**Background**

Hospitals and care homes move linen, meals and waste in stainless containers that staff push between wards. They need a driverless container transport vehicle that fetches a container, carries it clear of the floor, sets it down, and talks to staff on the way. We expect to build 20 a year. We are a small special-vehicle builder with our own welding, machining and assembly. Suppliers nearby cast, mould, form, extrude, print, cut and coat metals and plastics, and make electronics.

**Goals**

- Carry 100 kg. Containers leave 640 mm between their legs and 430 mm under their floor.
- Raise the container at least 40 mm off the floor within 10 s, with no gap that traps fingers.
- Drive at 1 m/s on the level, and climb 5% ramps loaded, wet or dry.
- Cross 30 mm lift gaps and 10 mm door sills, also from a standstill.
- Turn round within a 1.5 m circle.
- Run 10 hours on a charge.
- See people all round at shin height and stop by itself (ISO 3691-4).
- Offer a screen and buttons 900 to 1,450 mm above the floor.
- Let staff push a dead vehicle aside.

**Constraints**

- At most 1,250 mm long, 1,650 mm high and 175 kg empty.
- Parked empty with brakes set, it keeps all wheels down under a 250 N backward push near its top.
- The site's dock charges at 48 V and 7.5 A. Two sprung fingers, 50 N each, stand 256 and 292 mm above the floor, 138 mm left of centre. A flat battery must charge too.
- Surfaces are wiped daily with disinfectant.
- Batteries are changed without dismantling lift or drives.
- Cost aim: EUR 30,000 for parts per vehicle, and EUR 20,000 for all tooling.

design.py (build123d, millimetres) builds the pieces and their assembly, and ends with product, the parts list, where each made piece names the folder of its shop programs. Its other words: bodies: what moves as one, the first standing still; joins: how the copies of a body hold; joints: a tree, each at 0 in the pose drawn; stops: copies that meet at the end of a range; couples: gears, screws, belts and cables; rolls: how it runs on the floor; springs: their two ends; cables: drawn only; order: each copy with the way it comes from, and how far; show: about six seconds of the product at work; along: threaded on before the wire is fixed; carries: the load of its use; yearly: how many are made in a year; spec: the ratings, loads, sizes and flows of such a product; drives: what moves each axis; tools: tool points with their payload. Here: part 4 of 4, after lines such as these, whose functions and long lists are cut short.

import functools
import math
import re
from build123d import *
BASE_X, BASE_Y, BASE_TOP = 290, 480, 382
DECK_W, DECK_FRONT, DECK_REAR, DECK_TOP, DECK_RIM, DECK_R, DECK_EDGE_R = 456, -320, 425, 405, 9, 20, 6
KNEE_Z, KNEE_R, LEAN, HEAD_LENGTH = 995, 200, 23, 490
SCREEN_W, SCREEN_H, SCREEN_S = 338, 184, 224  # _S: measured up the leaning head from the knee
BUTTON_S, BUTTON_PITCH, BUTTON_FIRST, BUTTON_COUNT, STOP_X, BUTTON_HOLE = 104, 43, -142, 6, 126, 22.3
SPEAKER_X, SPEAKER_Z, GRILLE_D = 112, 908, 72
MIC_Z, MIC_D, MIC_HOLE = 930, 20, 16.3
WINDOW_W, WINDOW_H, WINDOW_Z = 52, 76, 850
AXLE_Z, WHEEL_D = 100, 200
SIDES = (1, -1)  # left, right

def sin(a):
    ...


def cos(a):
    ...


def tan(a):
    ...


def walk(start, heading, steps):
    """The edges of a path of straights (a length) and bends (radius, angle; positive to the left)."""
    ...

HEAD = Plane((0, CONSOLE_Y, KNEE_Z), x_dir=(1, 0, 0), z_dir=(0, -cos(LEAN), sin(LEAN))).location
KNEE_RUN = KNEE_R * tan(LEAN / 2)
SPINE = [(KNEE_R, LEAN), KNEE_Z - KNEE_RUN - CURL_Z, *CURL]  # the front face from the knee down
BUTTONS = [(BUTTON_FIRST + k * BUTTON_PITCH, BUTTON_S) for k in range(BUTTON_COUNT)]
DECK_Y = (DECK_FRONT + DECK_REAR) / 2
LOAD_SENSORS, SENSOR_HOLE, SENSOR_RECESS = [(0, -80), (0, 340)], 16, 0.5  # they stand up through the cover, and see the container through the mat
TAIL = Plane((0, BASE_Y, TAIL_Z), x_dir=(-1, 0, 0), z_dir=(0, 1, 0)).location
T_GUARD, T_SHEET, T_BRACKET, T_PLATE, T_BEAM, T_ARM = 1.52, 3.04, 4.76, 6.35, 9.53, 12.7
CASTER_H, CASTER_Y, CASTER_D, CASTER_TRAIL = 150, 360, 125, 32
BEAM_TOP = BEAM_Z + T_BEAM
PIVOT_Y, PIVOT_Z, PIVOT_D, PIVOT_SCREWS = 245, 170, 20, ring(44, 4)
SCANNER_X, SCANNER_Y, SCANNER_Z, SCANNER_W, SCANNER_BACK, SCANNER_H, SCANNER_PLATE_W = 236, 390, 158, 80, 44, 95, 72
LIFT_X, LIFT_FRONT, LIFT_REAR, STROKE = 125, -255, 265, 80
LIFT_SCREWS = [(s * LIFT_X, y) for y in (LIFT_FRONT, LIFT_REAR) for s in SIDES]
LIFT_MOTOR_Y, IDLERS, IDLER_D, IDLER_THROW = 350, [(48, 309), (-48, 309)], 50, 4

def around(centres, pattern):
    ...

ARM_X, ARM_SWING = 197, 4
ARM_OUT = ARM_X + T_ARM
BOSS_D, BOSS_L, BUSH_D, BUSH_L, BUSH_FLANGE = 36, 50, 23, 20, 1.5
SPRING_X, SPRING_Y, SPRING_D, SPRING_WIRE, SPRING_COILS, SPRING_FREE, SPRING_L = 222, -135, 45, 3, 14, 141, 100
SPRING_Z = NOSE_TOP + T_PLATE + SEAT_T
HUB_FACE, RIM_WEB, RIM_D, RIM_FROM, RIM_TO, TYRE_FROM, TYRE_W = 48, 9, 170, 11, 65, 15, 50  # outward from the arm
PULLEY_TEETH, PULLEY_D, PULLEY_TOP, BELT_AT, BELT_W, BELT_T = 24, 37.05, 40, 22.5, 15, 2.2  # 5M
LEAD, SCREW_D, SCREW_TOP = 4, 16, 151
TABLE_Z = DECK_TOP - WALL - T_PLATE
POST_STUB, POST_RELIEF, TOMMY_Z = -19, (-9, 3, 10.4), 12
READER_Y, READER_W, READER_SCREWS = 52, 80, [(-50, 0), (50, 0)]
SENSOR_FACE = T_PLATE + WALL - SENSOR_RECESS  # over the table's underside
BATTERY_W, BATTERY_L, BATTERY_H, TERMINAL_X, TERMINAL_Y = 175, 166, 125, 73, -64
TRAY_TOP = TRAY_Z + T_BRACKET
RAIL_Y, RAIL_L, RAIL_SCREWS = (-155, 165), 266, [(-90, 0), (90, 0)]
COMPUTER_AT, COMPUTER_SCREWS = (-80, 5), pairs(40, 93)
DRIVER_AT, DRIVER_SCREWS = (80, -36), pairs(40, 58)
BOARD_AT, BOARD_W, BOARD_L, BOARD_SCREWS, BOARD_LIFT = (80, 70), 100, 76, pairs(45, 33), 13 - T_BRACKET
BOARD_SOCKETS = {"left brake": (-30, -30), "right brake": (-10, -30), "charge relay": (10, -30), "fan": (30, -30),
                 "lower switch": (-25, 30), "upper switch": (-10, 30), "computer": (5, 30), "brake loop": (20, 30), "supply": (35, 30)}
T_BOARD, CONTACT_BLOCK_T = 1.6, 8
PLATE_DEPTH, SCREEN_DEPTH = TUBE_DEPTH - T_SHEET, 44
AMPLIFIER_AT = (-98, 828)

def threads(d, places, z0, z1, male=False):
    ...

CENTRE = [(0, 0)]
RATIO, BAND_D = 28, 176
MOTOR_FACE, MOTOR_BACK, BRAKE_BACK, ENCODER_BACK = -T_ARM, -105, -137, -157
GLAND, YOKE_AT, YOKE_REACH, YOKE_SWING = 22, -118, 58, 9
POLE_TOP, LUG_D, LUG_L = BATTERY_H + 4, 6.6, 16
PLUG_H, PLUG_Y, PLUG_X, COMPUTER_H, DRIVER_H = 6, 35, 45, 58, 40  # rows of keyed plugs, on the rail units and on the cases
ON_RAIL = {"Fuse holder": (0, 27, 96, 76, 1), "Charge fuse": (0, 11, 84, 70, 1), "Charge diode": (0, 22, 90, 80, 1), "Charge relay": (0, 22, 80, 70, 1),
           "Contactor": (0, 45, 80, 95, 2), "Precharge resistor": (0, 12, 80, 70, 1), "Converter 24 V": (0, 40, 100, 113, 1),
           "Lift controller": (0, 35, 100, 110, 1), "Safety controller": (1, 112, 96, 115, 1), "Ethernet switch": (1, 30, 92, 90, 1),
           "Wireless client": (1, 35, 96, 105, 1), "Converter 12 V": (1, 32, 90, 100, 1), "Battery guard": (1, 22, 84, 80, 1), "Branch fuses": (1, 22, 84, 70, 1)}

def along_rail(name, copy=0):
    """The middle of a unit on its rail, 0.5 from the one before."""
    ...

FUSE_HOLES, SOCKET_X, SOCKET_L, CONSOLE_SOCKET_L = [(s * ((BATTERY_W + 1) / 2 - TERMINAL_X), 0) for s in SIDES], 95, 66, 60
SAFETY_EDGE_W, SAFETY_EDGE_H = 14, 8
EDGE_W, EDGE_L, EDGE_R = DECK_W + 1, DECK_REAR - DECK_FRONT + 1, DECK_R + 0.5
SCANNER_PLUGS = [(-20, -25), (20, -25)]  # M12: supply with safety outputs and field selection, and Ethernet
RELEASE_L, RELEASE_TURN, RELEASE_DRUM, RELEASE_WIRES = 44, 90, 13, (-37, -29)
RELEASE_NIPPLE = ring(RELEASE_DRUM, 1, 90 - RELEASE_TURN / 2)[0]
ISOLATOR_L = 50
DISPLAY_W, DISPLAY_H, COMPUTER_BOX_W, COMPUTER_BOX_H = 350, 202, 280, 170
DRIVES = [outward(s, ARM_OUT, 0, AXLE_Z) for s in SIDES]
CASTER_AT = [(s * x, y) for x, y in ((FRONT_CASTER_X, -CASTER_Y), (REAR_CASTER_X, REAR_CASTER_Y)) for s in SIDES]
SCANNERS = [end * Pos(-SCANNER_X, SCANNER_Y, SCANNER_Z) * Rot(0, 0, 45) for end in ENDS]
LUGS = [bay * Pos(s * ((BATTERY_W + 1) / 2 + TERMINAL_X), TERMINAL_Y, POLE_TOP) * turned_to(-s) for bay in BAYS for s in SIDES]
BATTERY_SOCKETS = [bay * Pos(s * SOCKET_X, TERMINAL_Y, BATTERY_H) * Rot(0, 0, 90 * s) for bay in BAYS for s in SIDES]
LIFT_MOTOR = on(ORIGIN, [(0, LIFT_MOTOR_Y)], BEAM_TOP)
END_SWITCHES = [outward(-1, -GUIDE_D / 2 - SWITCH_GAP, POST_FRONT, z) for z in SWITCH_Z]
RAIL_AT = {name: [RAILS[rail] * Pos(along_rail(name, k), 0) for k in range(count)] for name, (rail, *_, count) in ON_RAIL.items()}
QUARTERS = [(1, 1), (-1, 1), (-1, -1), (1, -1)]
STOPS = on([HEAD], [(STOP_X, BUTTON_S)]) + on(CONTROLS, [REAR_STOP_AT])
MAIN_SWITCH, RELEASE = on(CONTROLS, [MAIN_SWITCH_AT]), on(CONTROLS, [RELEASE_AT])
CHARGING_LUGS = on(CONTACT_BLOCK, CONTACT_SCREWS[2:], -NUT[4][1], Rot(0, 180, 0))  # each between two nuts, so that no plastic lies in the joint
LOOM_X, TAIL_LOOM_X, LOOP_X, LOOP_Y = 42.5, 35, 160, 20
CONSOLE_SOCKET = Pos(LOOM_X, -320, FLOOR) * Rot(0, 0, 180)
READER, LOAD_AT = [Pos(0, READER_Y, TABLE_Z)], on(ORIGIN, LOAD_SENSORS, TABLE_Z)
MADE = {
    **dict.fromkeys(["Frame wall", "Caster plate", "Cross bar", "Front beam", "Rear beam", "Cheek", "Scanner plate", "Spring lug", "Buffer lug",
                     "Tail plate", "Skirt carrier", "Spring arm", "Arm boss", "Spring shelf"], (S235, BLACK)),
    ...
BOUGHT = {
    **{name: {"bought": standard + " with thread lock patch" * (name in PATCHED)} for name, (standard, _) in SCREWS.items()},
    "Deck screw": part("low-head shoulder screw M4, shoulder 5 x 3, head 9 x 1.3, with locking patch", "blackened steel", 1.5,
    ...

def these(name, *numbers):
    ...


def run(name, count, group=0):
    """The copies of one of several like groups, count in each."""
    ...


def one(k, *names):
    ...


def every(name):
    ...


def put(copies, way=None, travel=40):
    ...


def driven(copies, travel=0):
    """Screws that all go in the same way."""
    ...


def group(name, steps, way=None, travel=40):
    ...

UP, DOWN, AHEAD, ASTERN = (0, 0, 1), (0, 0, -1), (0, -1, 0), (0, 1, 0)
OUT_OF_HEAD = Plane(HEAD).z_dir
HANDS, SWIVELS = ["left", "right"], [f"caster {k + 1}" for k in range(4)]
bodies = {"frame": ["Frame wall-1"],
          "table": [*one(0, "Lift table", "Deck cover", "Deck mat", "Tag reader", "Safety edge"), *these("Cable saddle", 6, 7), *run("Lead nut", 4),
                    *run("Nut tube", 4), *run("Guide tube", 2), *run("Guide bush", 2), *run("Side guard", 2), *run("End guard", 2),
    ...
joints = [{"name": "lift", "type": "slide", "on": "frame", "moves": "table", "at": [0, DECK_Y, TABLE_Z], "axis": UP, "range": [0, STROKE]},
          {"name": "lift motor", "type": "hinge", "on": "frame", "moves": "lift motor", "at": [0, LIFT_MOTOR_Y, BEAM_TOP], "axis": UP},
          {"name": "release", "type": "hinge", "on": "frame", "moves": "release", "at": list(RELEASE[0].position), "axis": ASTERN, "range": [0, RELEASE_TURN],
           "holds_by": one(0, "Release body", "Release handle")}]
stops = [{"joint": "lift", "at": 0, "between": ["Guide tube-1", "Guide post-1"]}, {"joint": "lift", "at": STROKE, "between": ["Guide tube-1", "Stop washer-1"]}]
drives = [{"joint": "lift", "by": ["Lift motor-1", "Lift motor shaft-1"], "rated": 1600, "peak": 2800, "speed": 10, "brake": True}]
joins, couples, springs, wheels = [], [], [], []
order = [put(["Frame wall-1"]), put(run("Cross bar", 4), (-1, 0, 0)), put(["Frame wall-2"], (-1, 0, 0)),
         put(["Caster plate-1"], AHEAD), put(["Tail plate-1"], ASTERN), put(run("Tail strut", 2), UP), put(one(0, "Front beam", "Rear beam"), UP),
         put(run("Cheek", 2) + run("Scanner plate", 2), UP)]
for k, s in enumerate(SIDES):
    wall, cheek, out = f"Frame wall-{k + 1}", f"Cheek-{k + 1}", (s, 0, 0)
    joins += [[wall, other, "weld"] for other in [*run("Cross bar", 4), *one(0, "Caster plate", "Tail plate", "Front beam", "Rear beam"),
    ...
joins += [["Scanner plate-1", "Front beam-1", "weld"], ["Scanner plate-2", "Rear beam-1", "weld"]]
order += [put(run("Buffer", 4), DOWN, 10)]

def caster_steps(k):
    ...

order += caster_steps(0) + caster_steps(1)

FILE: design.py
for k, s in enumerate(SIDES):
    arm, wheel, rotor, release = (f"{HANDS[k]} {name}" for name in ("arm", "wheel", "rotor", "release"))
    out, inward, axle = (s, 0, 0), (-s, 0, 0), [s * (ARM_OUT + TYRE_FROM + TYRE_W / 2), 0, AXLE_Z]
    bodies |= {arm: [*one(k, "Spring arm", "Arm boss", "Spring shelf", "Caster shelf", "Lower seat", "Gearbox housing", "Drive stator", "Brake body",
                          "Encoder body"), *run("Arm bush", 2, k), f"Caster top-{k + 3}", *run("Caster stud", 4, k + 2), *run("Caster nut", 4, k + 2),
                     *run("Gearbox screw", 6, k), *run("Drive motor screw", 4, k), *run("Brake screw", 3, k), *run("Encoder screw", 2, k)],
               wheel: [*one(k, "Gearbox hub", "Wheel rim", "Tyre", "Tyre band", "Hub cap"), *run("Wheel bolt", 6, k), *run("Hub cap screw", 3, k)],
               rotor: one(k, "Drive rotor", "Gearbox pinion", "Brake disc", "Encoder disc"), release: one(k, "Brake yoke")}
    joints += [{"name": arm, "type": "hinge", "on": "frame", "moves": arm, "at": [s * (ARM_X + BOSS_L / 2), PIVOT_Y, PIVOT_Z], "axis": [1, 0, 0],
                "range": [-ARM_SWING, ARM_SWING]},
               {"name": wheel, "type": "hinge", "on": arm, "moves": wheel, "at": axle, "axis": [1, 0, 0]},
               {"name": rotor, "type": "hinge", "on": arm, "moves": rotor, "at": [s * (ARM_OUT - 60), 0, AXLE_Z], "axis": [1, 0, 0]},
               {"name": release, "type": "hinge", "on": arm, "moves": release, "at": [s * (ARM_OUT + YOKE_AT), 0, AXLE_Z], "axis": [0, -s, 0],
                "range": [0, YOKE_SWING]}]
    stops += [{"joint": arm, "at": at, "between": [f"Spring arm-{k + 1}", buffer]} for at, buffer in zip((-ARM_SWING, ARM_SWING), run("Buffer", 2, k))]
    couples += [{"follows": rotor, "drive": wheel, "ratio": -RATIO, "between": one(k, "Gearbox pinion", "Gearbox hub"), "unit": True},
                {"follows": release, "drive": "release", "ratio": YOKE_SWING / RELEASE_TURN, "cable": True}]
    drives += [{"joint": wheel, "by": one(k, "Drive stator", "Drive rotor"), "rated": 33, "peak": 100, "speed": 642, "brake": True}]
    springs += [{"copy": f"Wheel spring-{k + 1}", "from": [arm, [s * SPRING_X, SPRING_Y, SPRING_Z]],
                 "to": ["frame", [s * SPRING_X, SPRING_Y, SPRING_Z + SPRING_L]]}]
    wheels += [[wheel, f"Tyre-{k + 1}"]]
    joins += [[*one(k, "Spring arm", other), "weld"] for other in ("Arm boss", "Spring shelf", "Caster shelf")]
    joins += [[bush, f"Arm boss-{k + 1}", "press"] for bush in run("Arm bush", 2, k)]
    joins += [[*one(k, "Tyre band", "Wheel rim"), "press"], [*one(k, "Pivot circlip", "Pivot pin"), "snap"], [*one(k, "Lower seat", "Spring shelf"), "rests"]]
    order += [put(one(k, "Pivot pin"), out), driven(run("Pivot screw", 4, k)), *group(arm, [
        put(one(k, "Spring arm")), put(one(k, "Arm boss"), out), put(one(k, "Spring shelf"), UP), put(one(k, "Caster shelf"), inward),
        put([f"Arm bush-{2 * k + 1}"], inward), put([f"Arm bush-{2 * k + 2}"], out), *caster_steps(k + 2),
        put(one(k, "Gearbox housing", "Gearbox hub", "Gearbox pinion"), out), driven(run("Gearbox screw", 6, k)),
        put(one(k, "Drive stator", "Drive rotor"), inward), driven(run("Drive motor screw", 4, k)),
        put(one(k, "Brake body", "Brake disc", "Brake yoke"), inward, 60), driven(run("Brake screw", 3, k)), put(one(k, "Encoder body", "Encoder disc"), inward),
        driven(run("Encoder screw", 2, k)),
        *group(wheel, [put(one(k, "Wheel rim")), put(one(k, "Tyre", "Tyre band"), out, 60)], out, 60), driven(run("Wheel bolt", 6, k)),
        put(one(k, "Hub cap"), out), driven(run("Hub cap screw", 3, k))], out, 240),
        put(one(k, "Pivot circlip"), out), put(one(k, "Lower seat"), UP, 10),
        *group(f"{HANDS[k]} spring", [put(one(k, "Wheel spring")), put(one(k, "Upper seat"), UP)], out, 70),
        *group(f"{HANDS[k]} preload", [put(one(k, "Preload screw")), put(one(k, "Preload nut"), DOWN)], UP)]
order += [put(["Skirt carrier-1"], ASTERN, 210), driven(every("Carrier screw"))]

CASTER_SEATS = [("frame", "Caster plate-1")] * 2 + [(f"{hand} arm", f"Caster shelf-{k + 1}") for k, hand in enumerate(HANDS)]
for k, ((x, y), (body, plate)) in enumerate(zip(CASTER_AT, CASTER_SEATS)):
    swivel, wheel = SWIVELS[k], f"caster wheel {k + 1}"
    bodies |= {swivel: one(k, "Caster fork"), wheel: one(k, "Caster wheels")}
    joints += [{"name": swivel, "type": "hinge", "on": body, "moves": swivel, "at": [x, y, CASTER_H - 12], "axis": UP},
               {"name": wheel, "type": "hinge", "on": swivel, "moves": wheel, "at": [x, y + CASTER_TRAIL, CASTER_D / 2], "axis": [1, 0, 0]}]
    wheels += [[wheel, f"Caster wheels-{k + 1}"]]
    joins += [[stud, plate, "press"] for stud in run("Caster stud", 4, k)]

for k, at in enumerate(SCANNERS):
    order += [put(one(k, "Laser scanner"), Plane(at).y_dir), driven(run("Scanner screw", 4, k))]

joins += [["Console socket-1", "Caster plate-1", "glue"]]
order += [put(["Console socket-1"], AHEAD, 120)]
for k, saddles in enumerate([these("Cable saddle", 1), these("Cable saddle", 2, 3)]):
    strap = f"Battery strap-{k + 1}"
    joins += [[strap, other, "press"] for other in run("Strap nut", 2, k) + run("Damper stud", 2, k)]
    joins += [[strap, other, "glue"] for other in one(k, "Battery pad") + saddles]
    order += group(f"strap {k + 1}", [put([strap]), *[put([nut], (-s, 0, 0), 10) for nut, s in zip(run("Strap nut", 2, k), SIDES)],
                                      put(run("Damper stud", 2, k), DOWN), put(run("Damper", 2, k) + saddles, UP), put(one(k, "Battery pad"), DOWN)], UP, 60)
    order += [driven([screw]) for screw in run("Strap screw", 2, k)]

RAIL_COPIES = {f"{name}-{k + 1}": f"Rail-{ON_RAIL[name][0] + 1}" for name, places in RAIL_AT.items() for k in range(len(places))}
joins += [[device, rail, "snap"] for device, rail in RAIL_COPIES.items()] + [[standoff, "Electronics plate-1", "press"] for standoff in run("Standoff", 4)]
order += [*group("electronics", [put(["Electronics plate-1"]), put(run("Standoff", 4), DOWN),
                                 put([*run("Rail", 2), *one(0, "Vehicle computer", "Drive controller", "Interface board", "Centre duct")], UP),
                                 driven(every("Rail screw")), driven(every("Case screw")), driven(every("Board screw")), driven(run("Duct screw", 2)),
                                 put(list(RAIL_COPIES), UP)], UP, 60),
          driven(every("Damper screw"))]

for k, (x, y) in enumerate(LIFT_SCREWS):
    screw = f"screw {k + 1}"
    bodies[screw] = one(k, "Lead screw", "Key", "Pulley", "Bearing inner ring", "Bearing nut")
    joints += [{"name": screw, "type": "hinge", "on": "frame", "moves": screw, "at": [x, y, BEAM_TOP], "axis": UP}]
    # The belt turns all four screws, and they drive the table; here each screw follows the table through its nut
    couples += [{"follows": screw, "drive": "lift", "ratio": -360 / LEAD, "between": one(k, "Lead screw", "Lead nut"), "unit": True}]
    joins += [[*one(k, "Bearing circlip", "Bearing housing"), "snap"]]
    order += [*group(screw, [put(one(k, "Bearing housing")), put(one(k, "Bearing outer ring", "Bearing inner ring"), UP), put(one(k, "Bearing circlip"), UP),
                             *group(f"spindle {k + 1}", [put(one(k, "Lead screw", "Lead nut")), put(one(k, "Key"), (1, 0, 0), 10),
                                                         put(one(k, "Pulley"), DOWN, 60)], UP),
                             put(one(k, "Bearing nut"), DOWN)], UP), driven(run("Housing screw", 4, k), 170)]
couples += [{"follows": "lift motor", "drive": "screw 1", "between": ["Pulley-1", "Pulley-5"], "belt": "Belt-1"}]
for k, (x, y) in enumerate(IDLERS):
    idler = f"idler {k + 1}"
    bodies[idler] = one(k, "Idler roller")
    joints += [{"name": idler, "type": "hinge", "on": "frame", "moves": idler, "at": [x, y, BEAM_TOP + BELT_AT], "axis": UP}]
    # The belt isn't crossed: the idler runs on its back, and so turns the other way
    couples += [{"follows": idler, "drive": "lift motor", "between": ["Pulley-5", f"Idler roller-{k + 1}"], "belt": "Belt-1", "crossed": True}]
order += [put(one(0, "Lift motor", "Lift motor shaft"), DOWN, 130), driven(every("Lift motor screw")), put(["Key-5"], (1, 0, 0), 10), put(["Pulley-5"], UP),
          put(["Pulley washer-1"], UP), driven(["Pulley screw-1"]),
          put(run("Guide post", 2), UP), put(run("Post nut", 2), DOWN, 15),
          {"put": ["Belt-1"], "in_place": "threaded"},  # laid slack over the pulleys, before the idlers go in
          *[put(one(k, "Idler stud", "Idler roller"), UP) for k in range(2)], driven(every("Idler screw")),
          put(run("Nut tube", 4), UP, 110), driven(every("Nut screw"))]
for k in range(2):
    joins += [[*one(k, "Guide bush", "Guide tube"), "press"]]
    order += group(f"guide {k + 1}", [put(one(k, "Guide tube")), put(one(k, "Guide bush"), DOWN)], UP, 120)
order += [put(run("Stop washer", 2), UP), driven(every("Post screw")), put(["Switch bracket-1"], UP, 150), driven(every("Switch bracket screw"))]
for k in range(2):
    order += [put([f"Sensor nut-{k + 3}"], AHEAD), *group(f"switch {k + 1}", [put(one(k, "End switch")), put(one(k, "Sensor nut"), (-1, 0, 0))], (1, 0, 0), 26)]
order += [put(run("Side duct", 2), UP), driven(these("Duct screw", 3, 4, 5, 6))]

for k, (i, j) in enumerate(QUARTERS):
    joins += [[other, f"Skirt-{k + 1}", "glue"] for other in [*run("Skirt bracket", 2, k), *one(k, "Wheel guard")]]
    order += group(f"skirt {k + 1}", [put(one(k, "Skirt")), put(run("Skirt bracket", 2, k), (-i, -j, 0)), put(one(k, "Wheel guard"), (i, 0, 0))],
                   (i, j, 0), 90)
order += [driven(every("Skirt screw"))]

for k in range(2):
    joins += [[f"Upright-{k + 1}", other, "weld"] for other in [*run("Cross tube", 2), *one(k, "Stub tube"), *one(0, "Screen plate", "Chest plate")]]
    joins += [[f"Neck-{k + 1}", other, "weld"] for other in [*one(0, "Cross tube", "Middle tube"), *one(k, "Stub tube")]]
joins += [[other, "Console front-1", "glue"] for other in [*run("Shell boss", 8), *run("Grille", 2), "Sensor window-1"]]
joins += [[insert, "Camera hood-1", "press"] for insert in run("Hood insert", 3)]  # knurled, and set hot
joins += [[nut, "Chest plate-1", "press"] for nut in run("Chest nut", 4)]
joins += [["Cable saddle-4", "Middle tube-1", "glue"], ["Cable saddle-5", "Cross tube-1", "glue"]]
order += [*group("console", [
    put(["Upright-1"]), put(run("Cross tube", 2), (-1, 0, 0)), put(["Upright-2"], (-1, 0, 0)), put(run("Neck", 2), AHEAD, 70),
    put([*run("Stub tube", 2), "Middle tube-1"], ASTERN), put(["Screen plate-1"], OUT_OF_HEAD),
    *group("chest", [put(["Chest plate-1"]), put(run("Chest nut", 4), AHEAD)], AHEAD), put(these("Cable saddle", 4, 5), AHEAD),
    put(["Touchscreen-1"], OUT_OF_HEAD), driven(every("Screen screw")), put(run("Loudspeaker", 2), AHEAD), driven(every("Loudspeaker screw")),
    put(one(0, "Depth camera", "Amplifier"), ASTERN), driven(every("Camera screw")),
    *group("console front", [
        put(["Console front-1"]), put([*run("Shell boss", 4), *run("Grille", 2), "Sensor window-1"], ASTERN), put(run("Shell boss", 4, 1), -OUT_OF_HEAD),
        put(["Microphone-1"], AHEAD), put(["Panel nut-1"], ASTERN), put([*run("Push button", 6), "Stop collar-1"], OUT_OF_HEAD),
        put(["Stop button-1"], OUT_OF_HEAD, 50), put(run("Ring nut", 7), -OUT_OF_HEAD),
        *group("hood", [put(["Camera hood-1"]), put(run("Hood insert", 3), -OUT_OF_HEAD), put(["Antenna-1"], UP), put(["Panel nut-2"], DOWN, 15),
                        put(["Dome camera-1"], ASTERN, 110), driven(every("Dome screw"))], OUT_OF_HEAD, 70),
        driven(every("Hood screw"))], OUT_OF_HEAD, 120),
    {"put": ["Console back-1"], "path": [list(OUT_OF_HEAD * -8), [0, 96, 220]]},
    *[step for k, way in enumerate([ASTERN, -OUT_OF_HEAD])
      for step in (put(run("Console sleeve", 4, k), way, 10), driven(run("Console screw", 4, k)))]],
                 AHEAD, 180)]
order += [put(run("Neck shim", 2), UP, 140), driven(run("Neck bolt", 4)), driven(run("Neck bolt", 4, 1))]

joins += [[rib, "Tail cover-1", "glue"] for rib in run("Tail rib", 2)] + [["Front bracket-1", "Front cover-1", "glue"]]
joins += [[stud, f"Charging contact-{k + 1}", "press"] for k in range(2) for stud in run("Contact stud", 2, k)]
joins += [[other, "Lift table-1", "glue"] for other in ["Safety edge-1", *these("Cable saddle", 6, 7)]] + [[*one(0, "Deck mat", "Deck cover"), "glue"]]
order += [put(one(0, "Contact bracket", "Control bracket"), UP), driven(every("Bracket screw")),
          put(["Isolator-1"], AHEAD), put(["Main switch-1", "Stop collar-2"], ASTERN, 50), put(["Stop button-2"], ASTERN, 50),
          put(one(0, "Release body", "Release handle"), ASTERN, 50), {"put": ["Ring nut-8"], "path": [[0, -45, 0], [0, 0, 150]]},
          {"put": ["Ring nut-9"], "path": [[0, -75, 0], [0, 0, 150]]},
          *group("contacts", [put(["Contact block-1"]),
                              *[step for k in range(2) for step in group(f"contact {k + 1}",
                                  [put(one(k, "Charging contact")), put(run("Contact stud", 2, k), ASTERN)], ASTERN)],
                              put(run("Contact nut", 2), AHEAD), put(run("Charging lug", 2), AHEAD), put(run("Tail nut", 4, 1), AHEAD)], ASTERN),
          put(run("Block sleeve", 2), ASTERN, 15), put(run("Block washer", 2), ASTERN, 10), driven(every("Block screw")),
          *group("tail", [put(["Tail cover-1"]), put([*run("Tail rib", 2), "Fan-1"], AHEAD, 100), driven(every("Fan screw")),
                          put(run("Tail nut", 4), AHEAD)], ASTERN, 130),
          *group("front", [put(["Front cover-1"]), put(["Front bracket-1"], DOWN)], UP, 170), driven(every("Cover screw")[4:]),
          *group("table", [put(["Lift table-1"]), put([*run("Side guard", 2), *run("End guard", 2), *run("Load sensor", 2), "Tag reader-1"], DOWN),
                           put([*these("Sensor nut", 5, 6), *these("Cable saddle", 6, 7), "Safety edge-1"], DOWN, 100),
                           driven(every("Guard screw")), driven(every("Reader screw"))], UP, 110),
          driven(every("Table screw"))]  # tightened with the deck down, where the posts and screws hold their tubes in place

# What is changed in service goes on last: the side covers, screwed through the table, the deck cover, and the batteries from below.
for k, s in enumerate(SIDES):
    joins += [[bracket, f"Side cover-{k + 1}", "glue"] for bracket in run("Cover bracket", 2, k)]
    order += group(f"{HANDS[k]} cover", [put(one(k, "Side cover")), put(run("Cover bracket", 2, k), (-s, 0, 0))], (s, 0, 0), 140)
order += [driven(run("Cover screw", 4), 190), *group("deck", [put(["Deck cover-1"]), put(["Deck mat-1"], UP)], UP), put(run("Deck screw", 6), UP, 12)]
for k in range(2):
    joins += [[socket, battery, "glue"] for socket, battery in zip(run("Battery socket", 2, k), run("Battery", 2, k))]
    order += [*group(f"batteries {k + 1}", [put(one(k, "Battery floor")), put(run("Battery", 2, k), UP),
                                           put([*run("Cable lug", 2, k), *run("Battery socket", 2, k), *one(k, "Pack fuse")], UP, 10),
                                           driven(run("Terminal screw", 4, k))], DOWN, 145), driven(run("Floor screw", 6, k))]

# ---------------------------------------------------------------- cables
RED_CORE, BLACK_CORE, CONTROL, DATA, SAFETY, POWER = "red plastic", "black rubber", "grey plastic", "green plastic", "yellow plastic", "orange plastic"
SHEATH_D, WIRE_D, SHEATH_BEND = 4, 1.2, 10  # the Bowden cables bend at ten diameters, so that their wires slide and spring back
FACE_LINE = Wire(walk((HEAD_LENGTH, 0), 180, [HEAD_LENGTH - KNEE_RUN, *SPINE]))
KNEE_T = KNEE_Z - 2 * KNEE_RUN + math.radians(LEAN) * KNEE_R  # along the console's face, counted so that it equals the height on the upright part


def laid(d, start, moves, end, bend=3.2):
    """Points and directions along straight runs: "z290 x y" rises to 290, then goes along x and y as far as the end; "x10y30" runs aslant.
    bend: the radius of its bends, in diameters."""
    corners, last = [dict(zip("xyz", start))], dict(zip("xyz", end))
    for move in moves.split():
        corners.append(corners[-1] | {axis: float(size or last[axis]) for axis, size in re.findall(r"([xyz])([-\d.]*)", move)})
    corners = [Vector(*corner.values()) for corner in corners]
    ways, r = [(b - a).normalized() for a, b in zip(corners, corners[1:])], math.ceil(bend * d)
    points = [(corners[0], ways[0])]
    for corner, a, b in zip(corners[1:], ways, ways[1:]):
        turn, inward = a.get_angle(b), (b - a * a.dot(b)).normalized()
        centre = corner - a * r * tan(turn / 2) + inward * r
        points += [(centre + (a * sin(t) - inward * cos(t)) * r, a * cos(t) + inward * sin(t)) for t in (0, turn / 3, 2 * turn / 3, turn)]
    points += [(corners[-1], ways[-1])]
    return [p for p, after in zip(points, points[1:]) if (p[0] - after[0]).length > 0.05] + points[-1:]


def in_console(d, start, moves, end):
    """The same in the console's own measure: across, along its face, and depth behind it."""
    square, points = laid(d, start, moves, end), []
    for (a, way), (b, _) in zip(square, square[1:]):
        count = math.ceil((b - a).length / 60)
        points += [(a + (b - a) * k / count, way) for k in range(count)]
    for k, (at, way) in enumerate(points := points + square[-1:]):
        u = (HEAD_LENGTH + KNEE_T - at.Y) / FACE_LINE.length
        face = Plane(HEAD * Plane(Plane.YZ.from_local_coords(FACE_LINE @ u), (1, 0, 0), Vector(0, (FACE_LINE % u).Y, -(FACE_LINE % u).X)).location)
        points[k] = (face.origin + face.x_dir * at.X - face.z_dir * at.Z, face.x_dir * way.X + face.y_dir * way.Y - face.z_dir * way.Z)
    return points


def cable(d, finish, points, moving="frame", count=0):
    """The first count points go with the moving body."""
    return {"d": d, "finish": finish, "through": [[moving if k < count else "frame", list(at), list(way)] for k, (at, way) in enumerate(points)]}


def lead(d, finish, start, moves, end, *moving):
    return cable(d, finish, laid(d, start, moves, end), *moving)


def console_lead(d, finish, start, moves, end):
    return cable(d, finish, in_console(d, start, moves, end))


def riser(d, finish, x, moves, end):
    """From the console's plug through the saddles and up the J, in front of the cross tubes and behind the plates."""
    return cable(d, finish, laid(d, console_socket(x, 1), "y-370 z y", (x, -430, 210)) + in_console(d, (x, 150, 18), "y750 " + moves, end))


def bowden(k, moves):
    """The PTFE-lined sheath runs from a brake's post to the release control; the 7 x 7 wire in it goes on to the yoke and to the handle."""
    start, end = spot(DRIVES[k], 0, YOKE_REACH, BRAKE_BACK), spot(RELEASE[0], 9.5, RELEASE_NIPPLE[1], RELEASE_WIRES[k])
    sheath = cable(SHEATH_D, BLACK_CORE, laid(SHEATH_D, start, moves, end, SHEATH_BEND), f"{HANDS[k]} arm", 2)
    yoke = [f"{HANDS[k]} release", list(spot(DRIVES[k], 0, YOKE_REACH, YOKE_AT - 1.5)), sheath["through"][0][2]]
    handle = ["release", list(spot(RELEASE[0], *RELEASE_NIPPLE, RELEASE_WIRES[k])), sheath["through"][-1][2]]
    return [sheath, {"d": WIRE_D, "finish": "steel", "through": [yoke, *sheath["through"], handle]}]


def inner(name, across=0, copy=0, row=1):
    """A plug of a unit on the rails, in the row toward the middle of the robot."""
    rail, _, _, height, _ = ON_RAIL[name]
    return along_rail(name, copy) + across, RAIL_Y[rail] + row * SIDES[rail] * PLUG_Y, TRAY_TOP + 0.7 * height + PLUG_H


def outer(name, across=0, copy=0):
    return inner(name, across, copy, -1)


def computer(y, side=1):
    return COMPUTER_AT[0] + side * PLUG_X, y, TRAY_TOP + COMPUTER_H + PLUG_H


def driver(y, side=-1):
    return DRIVER_AT[0] + side * PLUG_X, y, TRAY_TOP + DRIVER_H + PLUG_H


def board(socket):
    return *around([BOARD_AT], [BOARD_SOCKETS[socket]])[0], TRAY_TOP + BOARD_LIFT + T_BOARD


def spot(place, x, y, z):
    return tuple((place * Pos(x, y, z)).position)


def pole(k, lugs=LUGS):
    return spot(lugs[k], LUG_L, 0, LUG_D / 2)


def battery_plug(k, end=1):
    return spot(BATTERY_SOCKETS[k], 0, end * SOCKET_L / 2, POLE_TOP - BATTERY_H + LUG_D / 2)


def console_socket(x, end=-1):
    return spot(CONSOLE_SOCKET, LOOM_X - x, end * CONSOLE_SOCKET_L / 2, 14)


def scanner(k, plug):
    return spot(SCANNERS[k], *SCANNER_PLUGS[plug], SCANNER_H + 12)


def isolator(x):
    return spot(MAIN_SWITCH[0], x, -12, -T_SHEET - ISOLATOR_L)


def panel(x, edge=-1):
    return x, KNEE_T + SCREEN_S + edge * COMPUTER_BOX_H / 2, 38


def button(k, side):
    return BUTTONS[k][0] + 4 * side, KNEE_T + BUTTON_S, 28

def amplifier(x, depth):
    return x, AMPLIFIER_AT[1] + 25, depth


def reader(x, y):
    return x, READER_Y + y, TABLE_Z - 22


# Rails:
#   48 V, 40 A: four 12 V blocks in series, each pair with a 50 A fuse between its blocks and a plug on both leads; then the 40 A fuse and the main switch, on 6 mm2.
#         Two contactors in series pass it to the drive controller (2 x 30 A peak, limited to 40 A in all) and, through a 10 A fuse, the lift controller.
#         The first closes a second before the other, and charges the controllers' capacitors through 22 ohms (2.3 A). A second 10 A fuse feeds both
#         converters through the battery guard, which cuts them off below 43 V and on again when the dock charges.
#   Charging, 7.5 A (0.25 C) from the dock's temperature-compensated charger: tail contacts, charge relay, blocking diode, 10 A fuse, battery side of the
#         main switch. The dock itself feeds the relay's coil, so a flat battery charges too; diode and relay each keep the contacts dead off the dock.
#   24 V, 5 A: converter ahead of the contactors, for the safety controller, scanners, contactor coils, the logic of both motor controllers,
#         and the interface board (0.6 A) with wheel brakes, fan and end switches.
#   12 V, 8 A: converter ahead of the contactors, for both computers, the Ethernet switch, the wireless client, cameras, sound, tag reader and load sensors.
#    5 V: from the safety controller for the wheel encoders, and on the interface board for its own logic.
# Drivers and inputs:
#   wheel motors (10 A rated, 30 A peak): drive controller, a 7 mm cable with the Hall lines each;
#   wheel encoders: the safety controller's speed monitor, a 4 mm cable each, looped on to the drive controller. By their speed and direction it picks the
#         scanners' fields: long ahead at 1.12 m/s, and narrow astern, where it allows only 0.3 m/s, for backing under a container and into the dock.
#         The vehicle computer asks for a field through the Ethernet gateway;
#   wheel brakes (0.25 A each): switched on both leads by the safety controller alone, through the interface board, whose 36 V clamps let them close in 30 ms;
#   lift motor (3.5 A rated, 7 A peak) with its encoder and brake: lift controller, one 6 mm hybrid cable;
#   the deck's safety edge: the lift controller's 8k2 input; pressed, it bars lowering and sends the deck up;
#   two scanners: inputs of the safety controller; on a trip the drives ramp down, then torque goes off and the brakes close, with the contactors left in;
#   two stop buttons: inputs of the safety controller, which drops both contactors, the motors' torque and the brakes;
#   the sixth push button, held, frees the wheel brakes for pushing: an input of the safety controller, through the stop button's cable;
#   the tail's release handle frees them without power; its contact, in the tail stop button's cable, keeps the drives off meanwhile;
#   fan: a MOSFET output of the interface board; two end switches and the charge relay's signal contact: its inputs;
#   two load sensors: inputs of the tag reader, which talks to the vehicle computer through the table's loop;
#   five push buttons, microphone, amplifier, 3D camera and dome camera: ports of the panel computer.
# Leads run in the three ducts, under the electronics plate in saddles, and from a duct straight to their plug.
cables = [
    # 48 V
    *[lead(4.5, core, pole(k), "x", battery_plug(k, -1)) for k, core in enumerate([BLACK_CORE, RED_CORE] * 2)],
    lead(4.5, BLACK_CORE, battery_plug(1), "x45 y-60 y-30z192 y30 y60z y x", battery_plug(2)),
    lead(4.5, RED_CORE, battery_plug(3), "x-46 y65 x-5y15 z250 y-60 z293 xy z", inner("Fuse holder", -6)),
    lead(4.5, BLACK_CORE, battery_plug(0), "x-46 y-65 x-15y-45 z308 xy z", driver(-70)),
    lead(4.5, RED_CORE, outer("Fuse holder", -7), "z315 x-160y-170 z285 y285 xy380z y", isolator(-9)),
    lead(4.5, RED_CORE, isolator(9), "y380 x-165y295z279 y-130 z310 xy z", inner("Contactor", -16)),
    lead(4.5, RED_CORE, outer("Contactor", 5), "z297 x z", outer("Contactor", -5, 1)),
    lead(3, RED_CORE, outer("Contactor", 10, 1), "z292 x z", outer("Precharge resistor", 2)),
    lead(3, RED_CORE, inner("Precharge resistor", 2), "z292 x z", inner("Contactor", 10, 1)),
    lead(4.5, RED_CORE, inner("Contactor", 0, 1), "z297 xy z", driver(-80)),
    lead(4.5, RED_CORE, driver(10, 1), "z280 xy z", inner("Branch fuses", 5)),
    lead(3, RED_CORE, outer("Branch fuses", 5), "z310 x165y165 z289 y-80 z310 xy z", inner("Lift controller", 13)),
    lead(3, BLACK_CORE, driver(-80, 1), "z302 xy z", inner("Lift controller", 4)),
    lead(4.5, RED_CORE, inner("Contactor", -6), "z297 x16y-55 z265 y51 z296 xy z", inner("Branch fuses", -5)),
    lead(3, RED_CORE, outer("Branch fuses", -5), "z281 x z", outer("Battery guard", -3)),
    lead(3, BLACK_CORE, driver(0, 1), "z282 xy z", inner("Battery guard", 9)),
    lead(4.5, POWER, inner("Battery guard", -3), "z314 xy z", outer("Converter 12 V", 10)),
    lead(4.5, POWER, inner("Battery guard", 1.5), "z307 x170y115 z276 y-195 z310 xy z", outer("Converter 24 V", -10)),
    # charging
    lead(3.5, RED_CORE, pole(1, CHARGING_LUGS), "x146 y445 x167y330z272 y-200 z306 xy z", outer("Charge relay")),
    lead(3.5, BLACK_CORE, pole(0, CHARGING_LUGS), "x150 y425 x160y300z245 y-47 z270 xy z", driver(-30, 1)),
    lead(3, BLACK_CORE, inner("Charge relay", 7), "z292 xy z", driver(-62)),  # its coil
    lead(3.5, RED_CORE, inner("Charge relay", -6), "z283 x z", inner("Charge diode", -8)),
    lead(3.5, RED_CORE, outer("Charge diode", 8), "z283 x z", outer("Charge fuse")),
    lead(4.5, RED_CORE, inner("Charge fuse"), "z290 xy z", outer("Fuse holder", 7)),
    lead(3, CONTROL, inner("Charge relay"), "z300 x5y-55 z280 y0 z300 xy z", board("charge relay")),
    # 24 V and the stop circuit
    lead(4, CONTROL, inner("Converter 24 V", -14), "z307 x16y-70 z260 y60 z317 xy z", inner("Safety controller", 50)),
    lead(3, CONTROL, inner("Converter 24 V", 6), "z315 x168y-85 z285 y65 z305 xy z", board("supply")),
    lead(3, CONTROL, outer("Converter 24 V", 12), "z305 x z", outer("Lift controller", -4)),
    lead(3, CONTROL, inner("Converter 24 V", -4), "z305 xy z", driver(-45, 1)),
    lead(4, SAFETY, outer("Safety controller", 50), "z333 xy z", board("brake loop")),
    lead(3, SAFETY, inner("Safety controller", 38), "z326 x0y50 z275 y-94 z295 xy z", inner("Contactor", -12, 1)),
    lead(3, SAFETY, inner("Safety controller", 26), "z326 x-19y70 z277 y-50 z304 xy z", inner("Contactor", 10)),
    lead(3, SAFETY, inner("Safety controller", 14), "z315 x10y50 z280 y-5 z300 xy z", driver(-12)),  # safe torque off
    lead(4, CONTROL, inner("Safety controller", 2), "z309 x-16y60 z280 y30 z306 xy z", driver(-2)),  # encoder signals
    lead(4.5, SAFETY, outer("Safety controller", 35), "z334 x161y205 z290 y-285 x200y-345z280 xy z", scanner(0, 1)),
    lead(4.5, SAFETY, outer("Safety controller", -45), "z315 x-165y235 z285 y300 x-200y345z280 xy z", scanner(1, 1)),
    lead(4, SAFETY, outer("Safety controller", -30), "z309 x-170y230 z279 y340 xy385z y", spot(STOPS[1], 5, 0, -39)),
    lead(3, SAFETY, spot(RELEASE[0], 0, 0, -RELEASE_L), "y398 xz y", spot(STOPS[1], -5, 0, -39)),
    lead(4, SAFETY, inner("Safety controller", -40), "z322 x16y81 z225 y-24 z190 xy-125 y-245 y-275z y", console_socket(50)),
    riser(4, SAFETY, 50, "z52 y1060 x y z", (STOP_X, KNEE_T + BUTTON_S, 39)),
    # 12 V and data
    lead(4, CONTROL, inner("Converter 12 V", -10), "z303 xy z", computer(72)),
    lead(3, CONTROL, outer("Converter 12 V", -10), "z299 x z", outer("Wireless client", 3)),
    lead(3, CONTROL, outer("Converter 12 V", -2), "z316 x z", outer("Ethernet switch", 11)),
    lead(4.5, CONTROL, inner("Converter 12 V", 4), "z300 x4y30 z245 y-20 z190 xy-160 y-245 y-275z y", console_socket(45)),
    riser(4.5, CONTROL, 45, "z50 y1105 y1125z y", panel(45)),
    lead(4.5, DATA, inner("Ethernet switch", -11), "z301 xy z", computer(88)),
    lead(4.5, DATA, inner("Ethernet switch", 11), "z319 xy z", outer("Wireless client", -8)),
    lead(4.5, DATA, outer("Ethernet switch", -11), "z330 xy z", inner("Safety controller", 44)),
    lead(4.5, DATA, outer("Ethernet switch", 4), "z320 x175y212 z290 y-285 x215y-335z280 xy z", scanner(0, 0)),
    lead(4.5, DATA, outer("Ethernet switch", -4), "z330 x-170y238 z290 y285 x-210y335z280 xy z", scanner(1, 0)),
    lead(4.5, DATA, inner("Ethernet switch"), "z293 x-10y80 z250 y-30 z190 xy-160 y-245 y-275z y", console_socket(40)),
    riser(4.5, DATA, 40, "z50 y1105 y1125z y", panel(40)),
    lead(3, BLACK_CORE, inner("Wireless client"), "z299 x0y60 z265 y-40 z184 xy-160 y-245 y-275z y", console_socket(35)),
    riser(3, BLACK_CORE, 35, "z56 y1390 x y1428 z y", (0, KNEE_T + 464.7, -28.8)),  # antenna
    lead(4, CONTROL, computer(8), "z293 x z", driver(8)),  # CAN
    lead(4, CONTROL, driver(-65, 1), "z305 xy z", inner("Lift controller", -4)),  # CAN and safe torque off
    lead(3, CONTROL, computer(55), "z309 xy z", board("computer")),  # RS-485
    # motors, encoders, brakes and the other outputs
    lead(7, POWER, spot(DRIVES[0], -GLAND, 39, -84), "y-50 x-11 z297 xy z", driver(-50), "left arm", 5),
    lead(7, POWER, spot(DRIVES[1], GLAND, 39, -84), "y-58 x-14 z303 xy z", driver(-28), "right arm", 5),
    lead(4, CONTROL, spot(DRIVES[0], 0, -22, -150), "z62 x-15y48 z230 y75 z314 xy z", inner("Safety controller", -12), "left arm", 5),
    lead(4, CONTROL, spot(DRIVES[1], 0, -22, -150), "z62 x-5y25 z220 y51 z313 xy z", inner("Safety controller", -26), "right arm", 5),
    lead(3, CONTROL, spot(DRIVES[0], 33, 0, -130), "y57 x6 z270 xy z", board("left brake"), "left arm", 5),
    lead(3, CONTROL, spot(DRIVES[1], -33, 0, -130), "y61 x5 z312 xy z", board("right brake"), "right arm", 5),
    *bowden(0, "x30 x31y80z192 y205 x-101y314z204 x-145y347z227 x-220yz x"),
    *bowden(1, "x-36 x-27y45z184 y205 x-109y312z202 x-169y360z244 x-160yz x"),
    lead(6, POWER, inner("Lift controller", -12), "z313 x10y-30 z250 y35 z185 x28y160 y220 xy295 z y",
         spot(LIFT_MOTOR[0], 0, -32, -111)),
    lead(3, CONTROL, board("fan"), "z287 x160y56 z263 y300 x120y400z y432 x62 y x", spot(TAIL, -40, 0, -15)),
    lead(3, CONTROL, spot(END_SWITCHES[0], 0, 0, -45), "x90 y-215 z305 x179 z285 y112 z305 xy z", board("lower switch")),
    lead(3, CONTROL, spot(END_SWITCHES[1], 0, 0, -45), "x90 y-205 x165 z250 y78 z270 xy z", board("upper switch")),
    # under the table; each loop runs from a saddle down into a side duct, and unrolls as the table rises
    lead(4, CONTROL, spot(LOAD_AT[0], 0, 0, SENSOR_FACE - 45), "z343 y z", reader(0, -25), "table", 99),
    lead(4, CONTROL, spot(LOAD_AT[1], 0, 0, SENSOR_FACE - 45), "z343 x y z", reader(35, 25), "table", 99),
    lead(4.5, DATA, (-READER_W / 2, READER_Y + 30, 383), "x-168 y-100 x-178z292 y60 z322 xy z", computer(70, -1), "table", 9),
    lead(3, SAFETY, (182, DECK_Y - EDGE_L / 2 + SAFETY_EDGE_W, 390), "y-285 x169y-245z383 y100 x179z292 y-155 z312 xy z", outer("Lift controller", 12),
         "table", 13),  # safety edge
    # in the console
    console_lead(4.5, DATA, (15, WINDOW_Z + 40, 50), "y1105 y1125z y", panel(15)),
    console_lead(4.5, DATA, (0, KNEE_T + 416, 33.1), "z50 y1345 y1320z y", panel(0, 1)),
    console_lead(3, BLACK_CORE, (0, MIC_Z, 18), "z50 y1105 y1125z y", panel(0)),
    console_lead(4.5, CONTROL, amplifier(-75, 50), "y1105 y1125z y", panel(-75)),
    console_lead(3, CONTROL, (-SPEAKER_X, SPEAKER_Z, PLATE_DEPTH), "z y", amplifier(-SPEAKER_X, 45)),
    console_lead(3, CONTROL, (SPEAKER_X, SPEAKER_Z, PLATE_DEPTH), "z y950 x y", amplifier(-90, 41)),
    console_lead(3, CONTROL, button(0, -1), "z y1119 x y", panel(-125)),
    *[console_lead(3, CONTROL, button(k, 1), "z40 x z", button(k + 1, -1)) for k in range(BUTTON_COUNT - 2)],
    console_lead(3, SAFETY, button(-1, 1), "z50 x z", (STOP_X - 6, KNEE_T + BUTTON_S, 39)),
]


made = {name: {"folder": name.lower().replace(" ", "_"), "material": material, "finish": finish} for name, (material, finish) in MADE.items()}
made["Lift table"]["threads"] = threads(12, LOAD_SENSORS, 0, T_PLATE)
made["Guide post"]["threads"] = threads(12, CENTRE, POST_STUB, POST_RELIEF[0], True)

product = {
    "name": "Hospital container transport vehicle",
    "yearly": 20,
    "pieces": {**made, **BOUGHT},
    "bodies": bodies, "joins": joins, "joints": joints, "stops": stops, "couples": couples, "springs": springs, "drives": drives, "cables": cables,
    "order": order,
    "rolls": {"along": list(AHEAD), "wheels": wheels},
    "tools": [{"on": "Deck cover-1", "at": [0, DECK_Y, DECK_TOP], "payload_kg": 100}],
    "carries": [{"on": ["Deck cover-1"], "newtons": 1000}],
    "show": [{"move": {"roll": -120, **dict.fromkeys(SWIVELS, 180)}, "seconds": 0.5}, {"move": {"roll": -600}, "seconds": 1},
             {"move": {"lift": STROKE}, "seconds": 1.5},
             {"move": {"roll": -480, **dict.fromkeys(SWIVELS, 0)}, "seconds": 0.5}, {"move": {"roll": 600}, "seconds": 1.5},
             {"move": {"lift": 0}, "seconds": 1.5}],
    "spec": {"size": [2 * BASE_X, 1115, 1490], "grams": 150000,
             "volts": 48, "watts": 1100, "run_hours": 10,  # 80% of 1.44 kWh, at a mean 115 W over standing and driving
             "loads": [{"on": "Cross tube-2", "newtons": 250, "way": list(ASTERN)}]},  # pushed aside by the top of its console
}
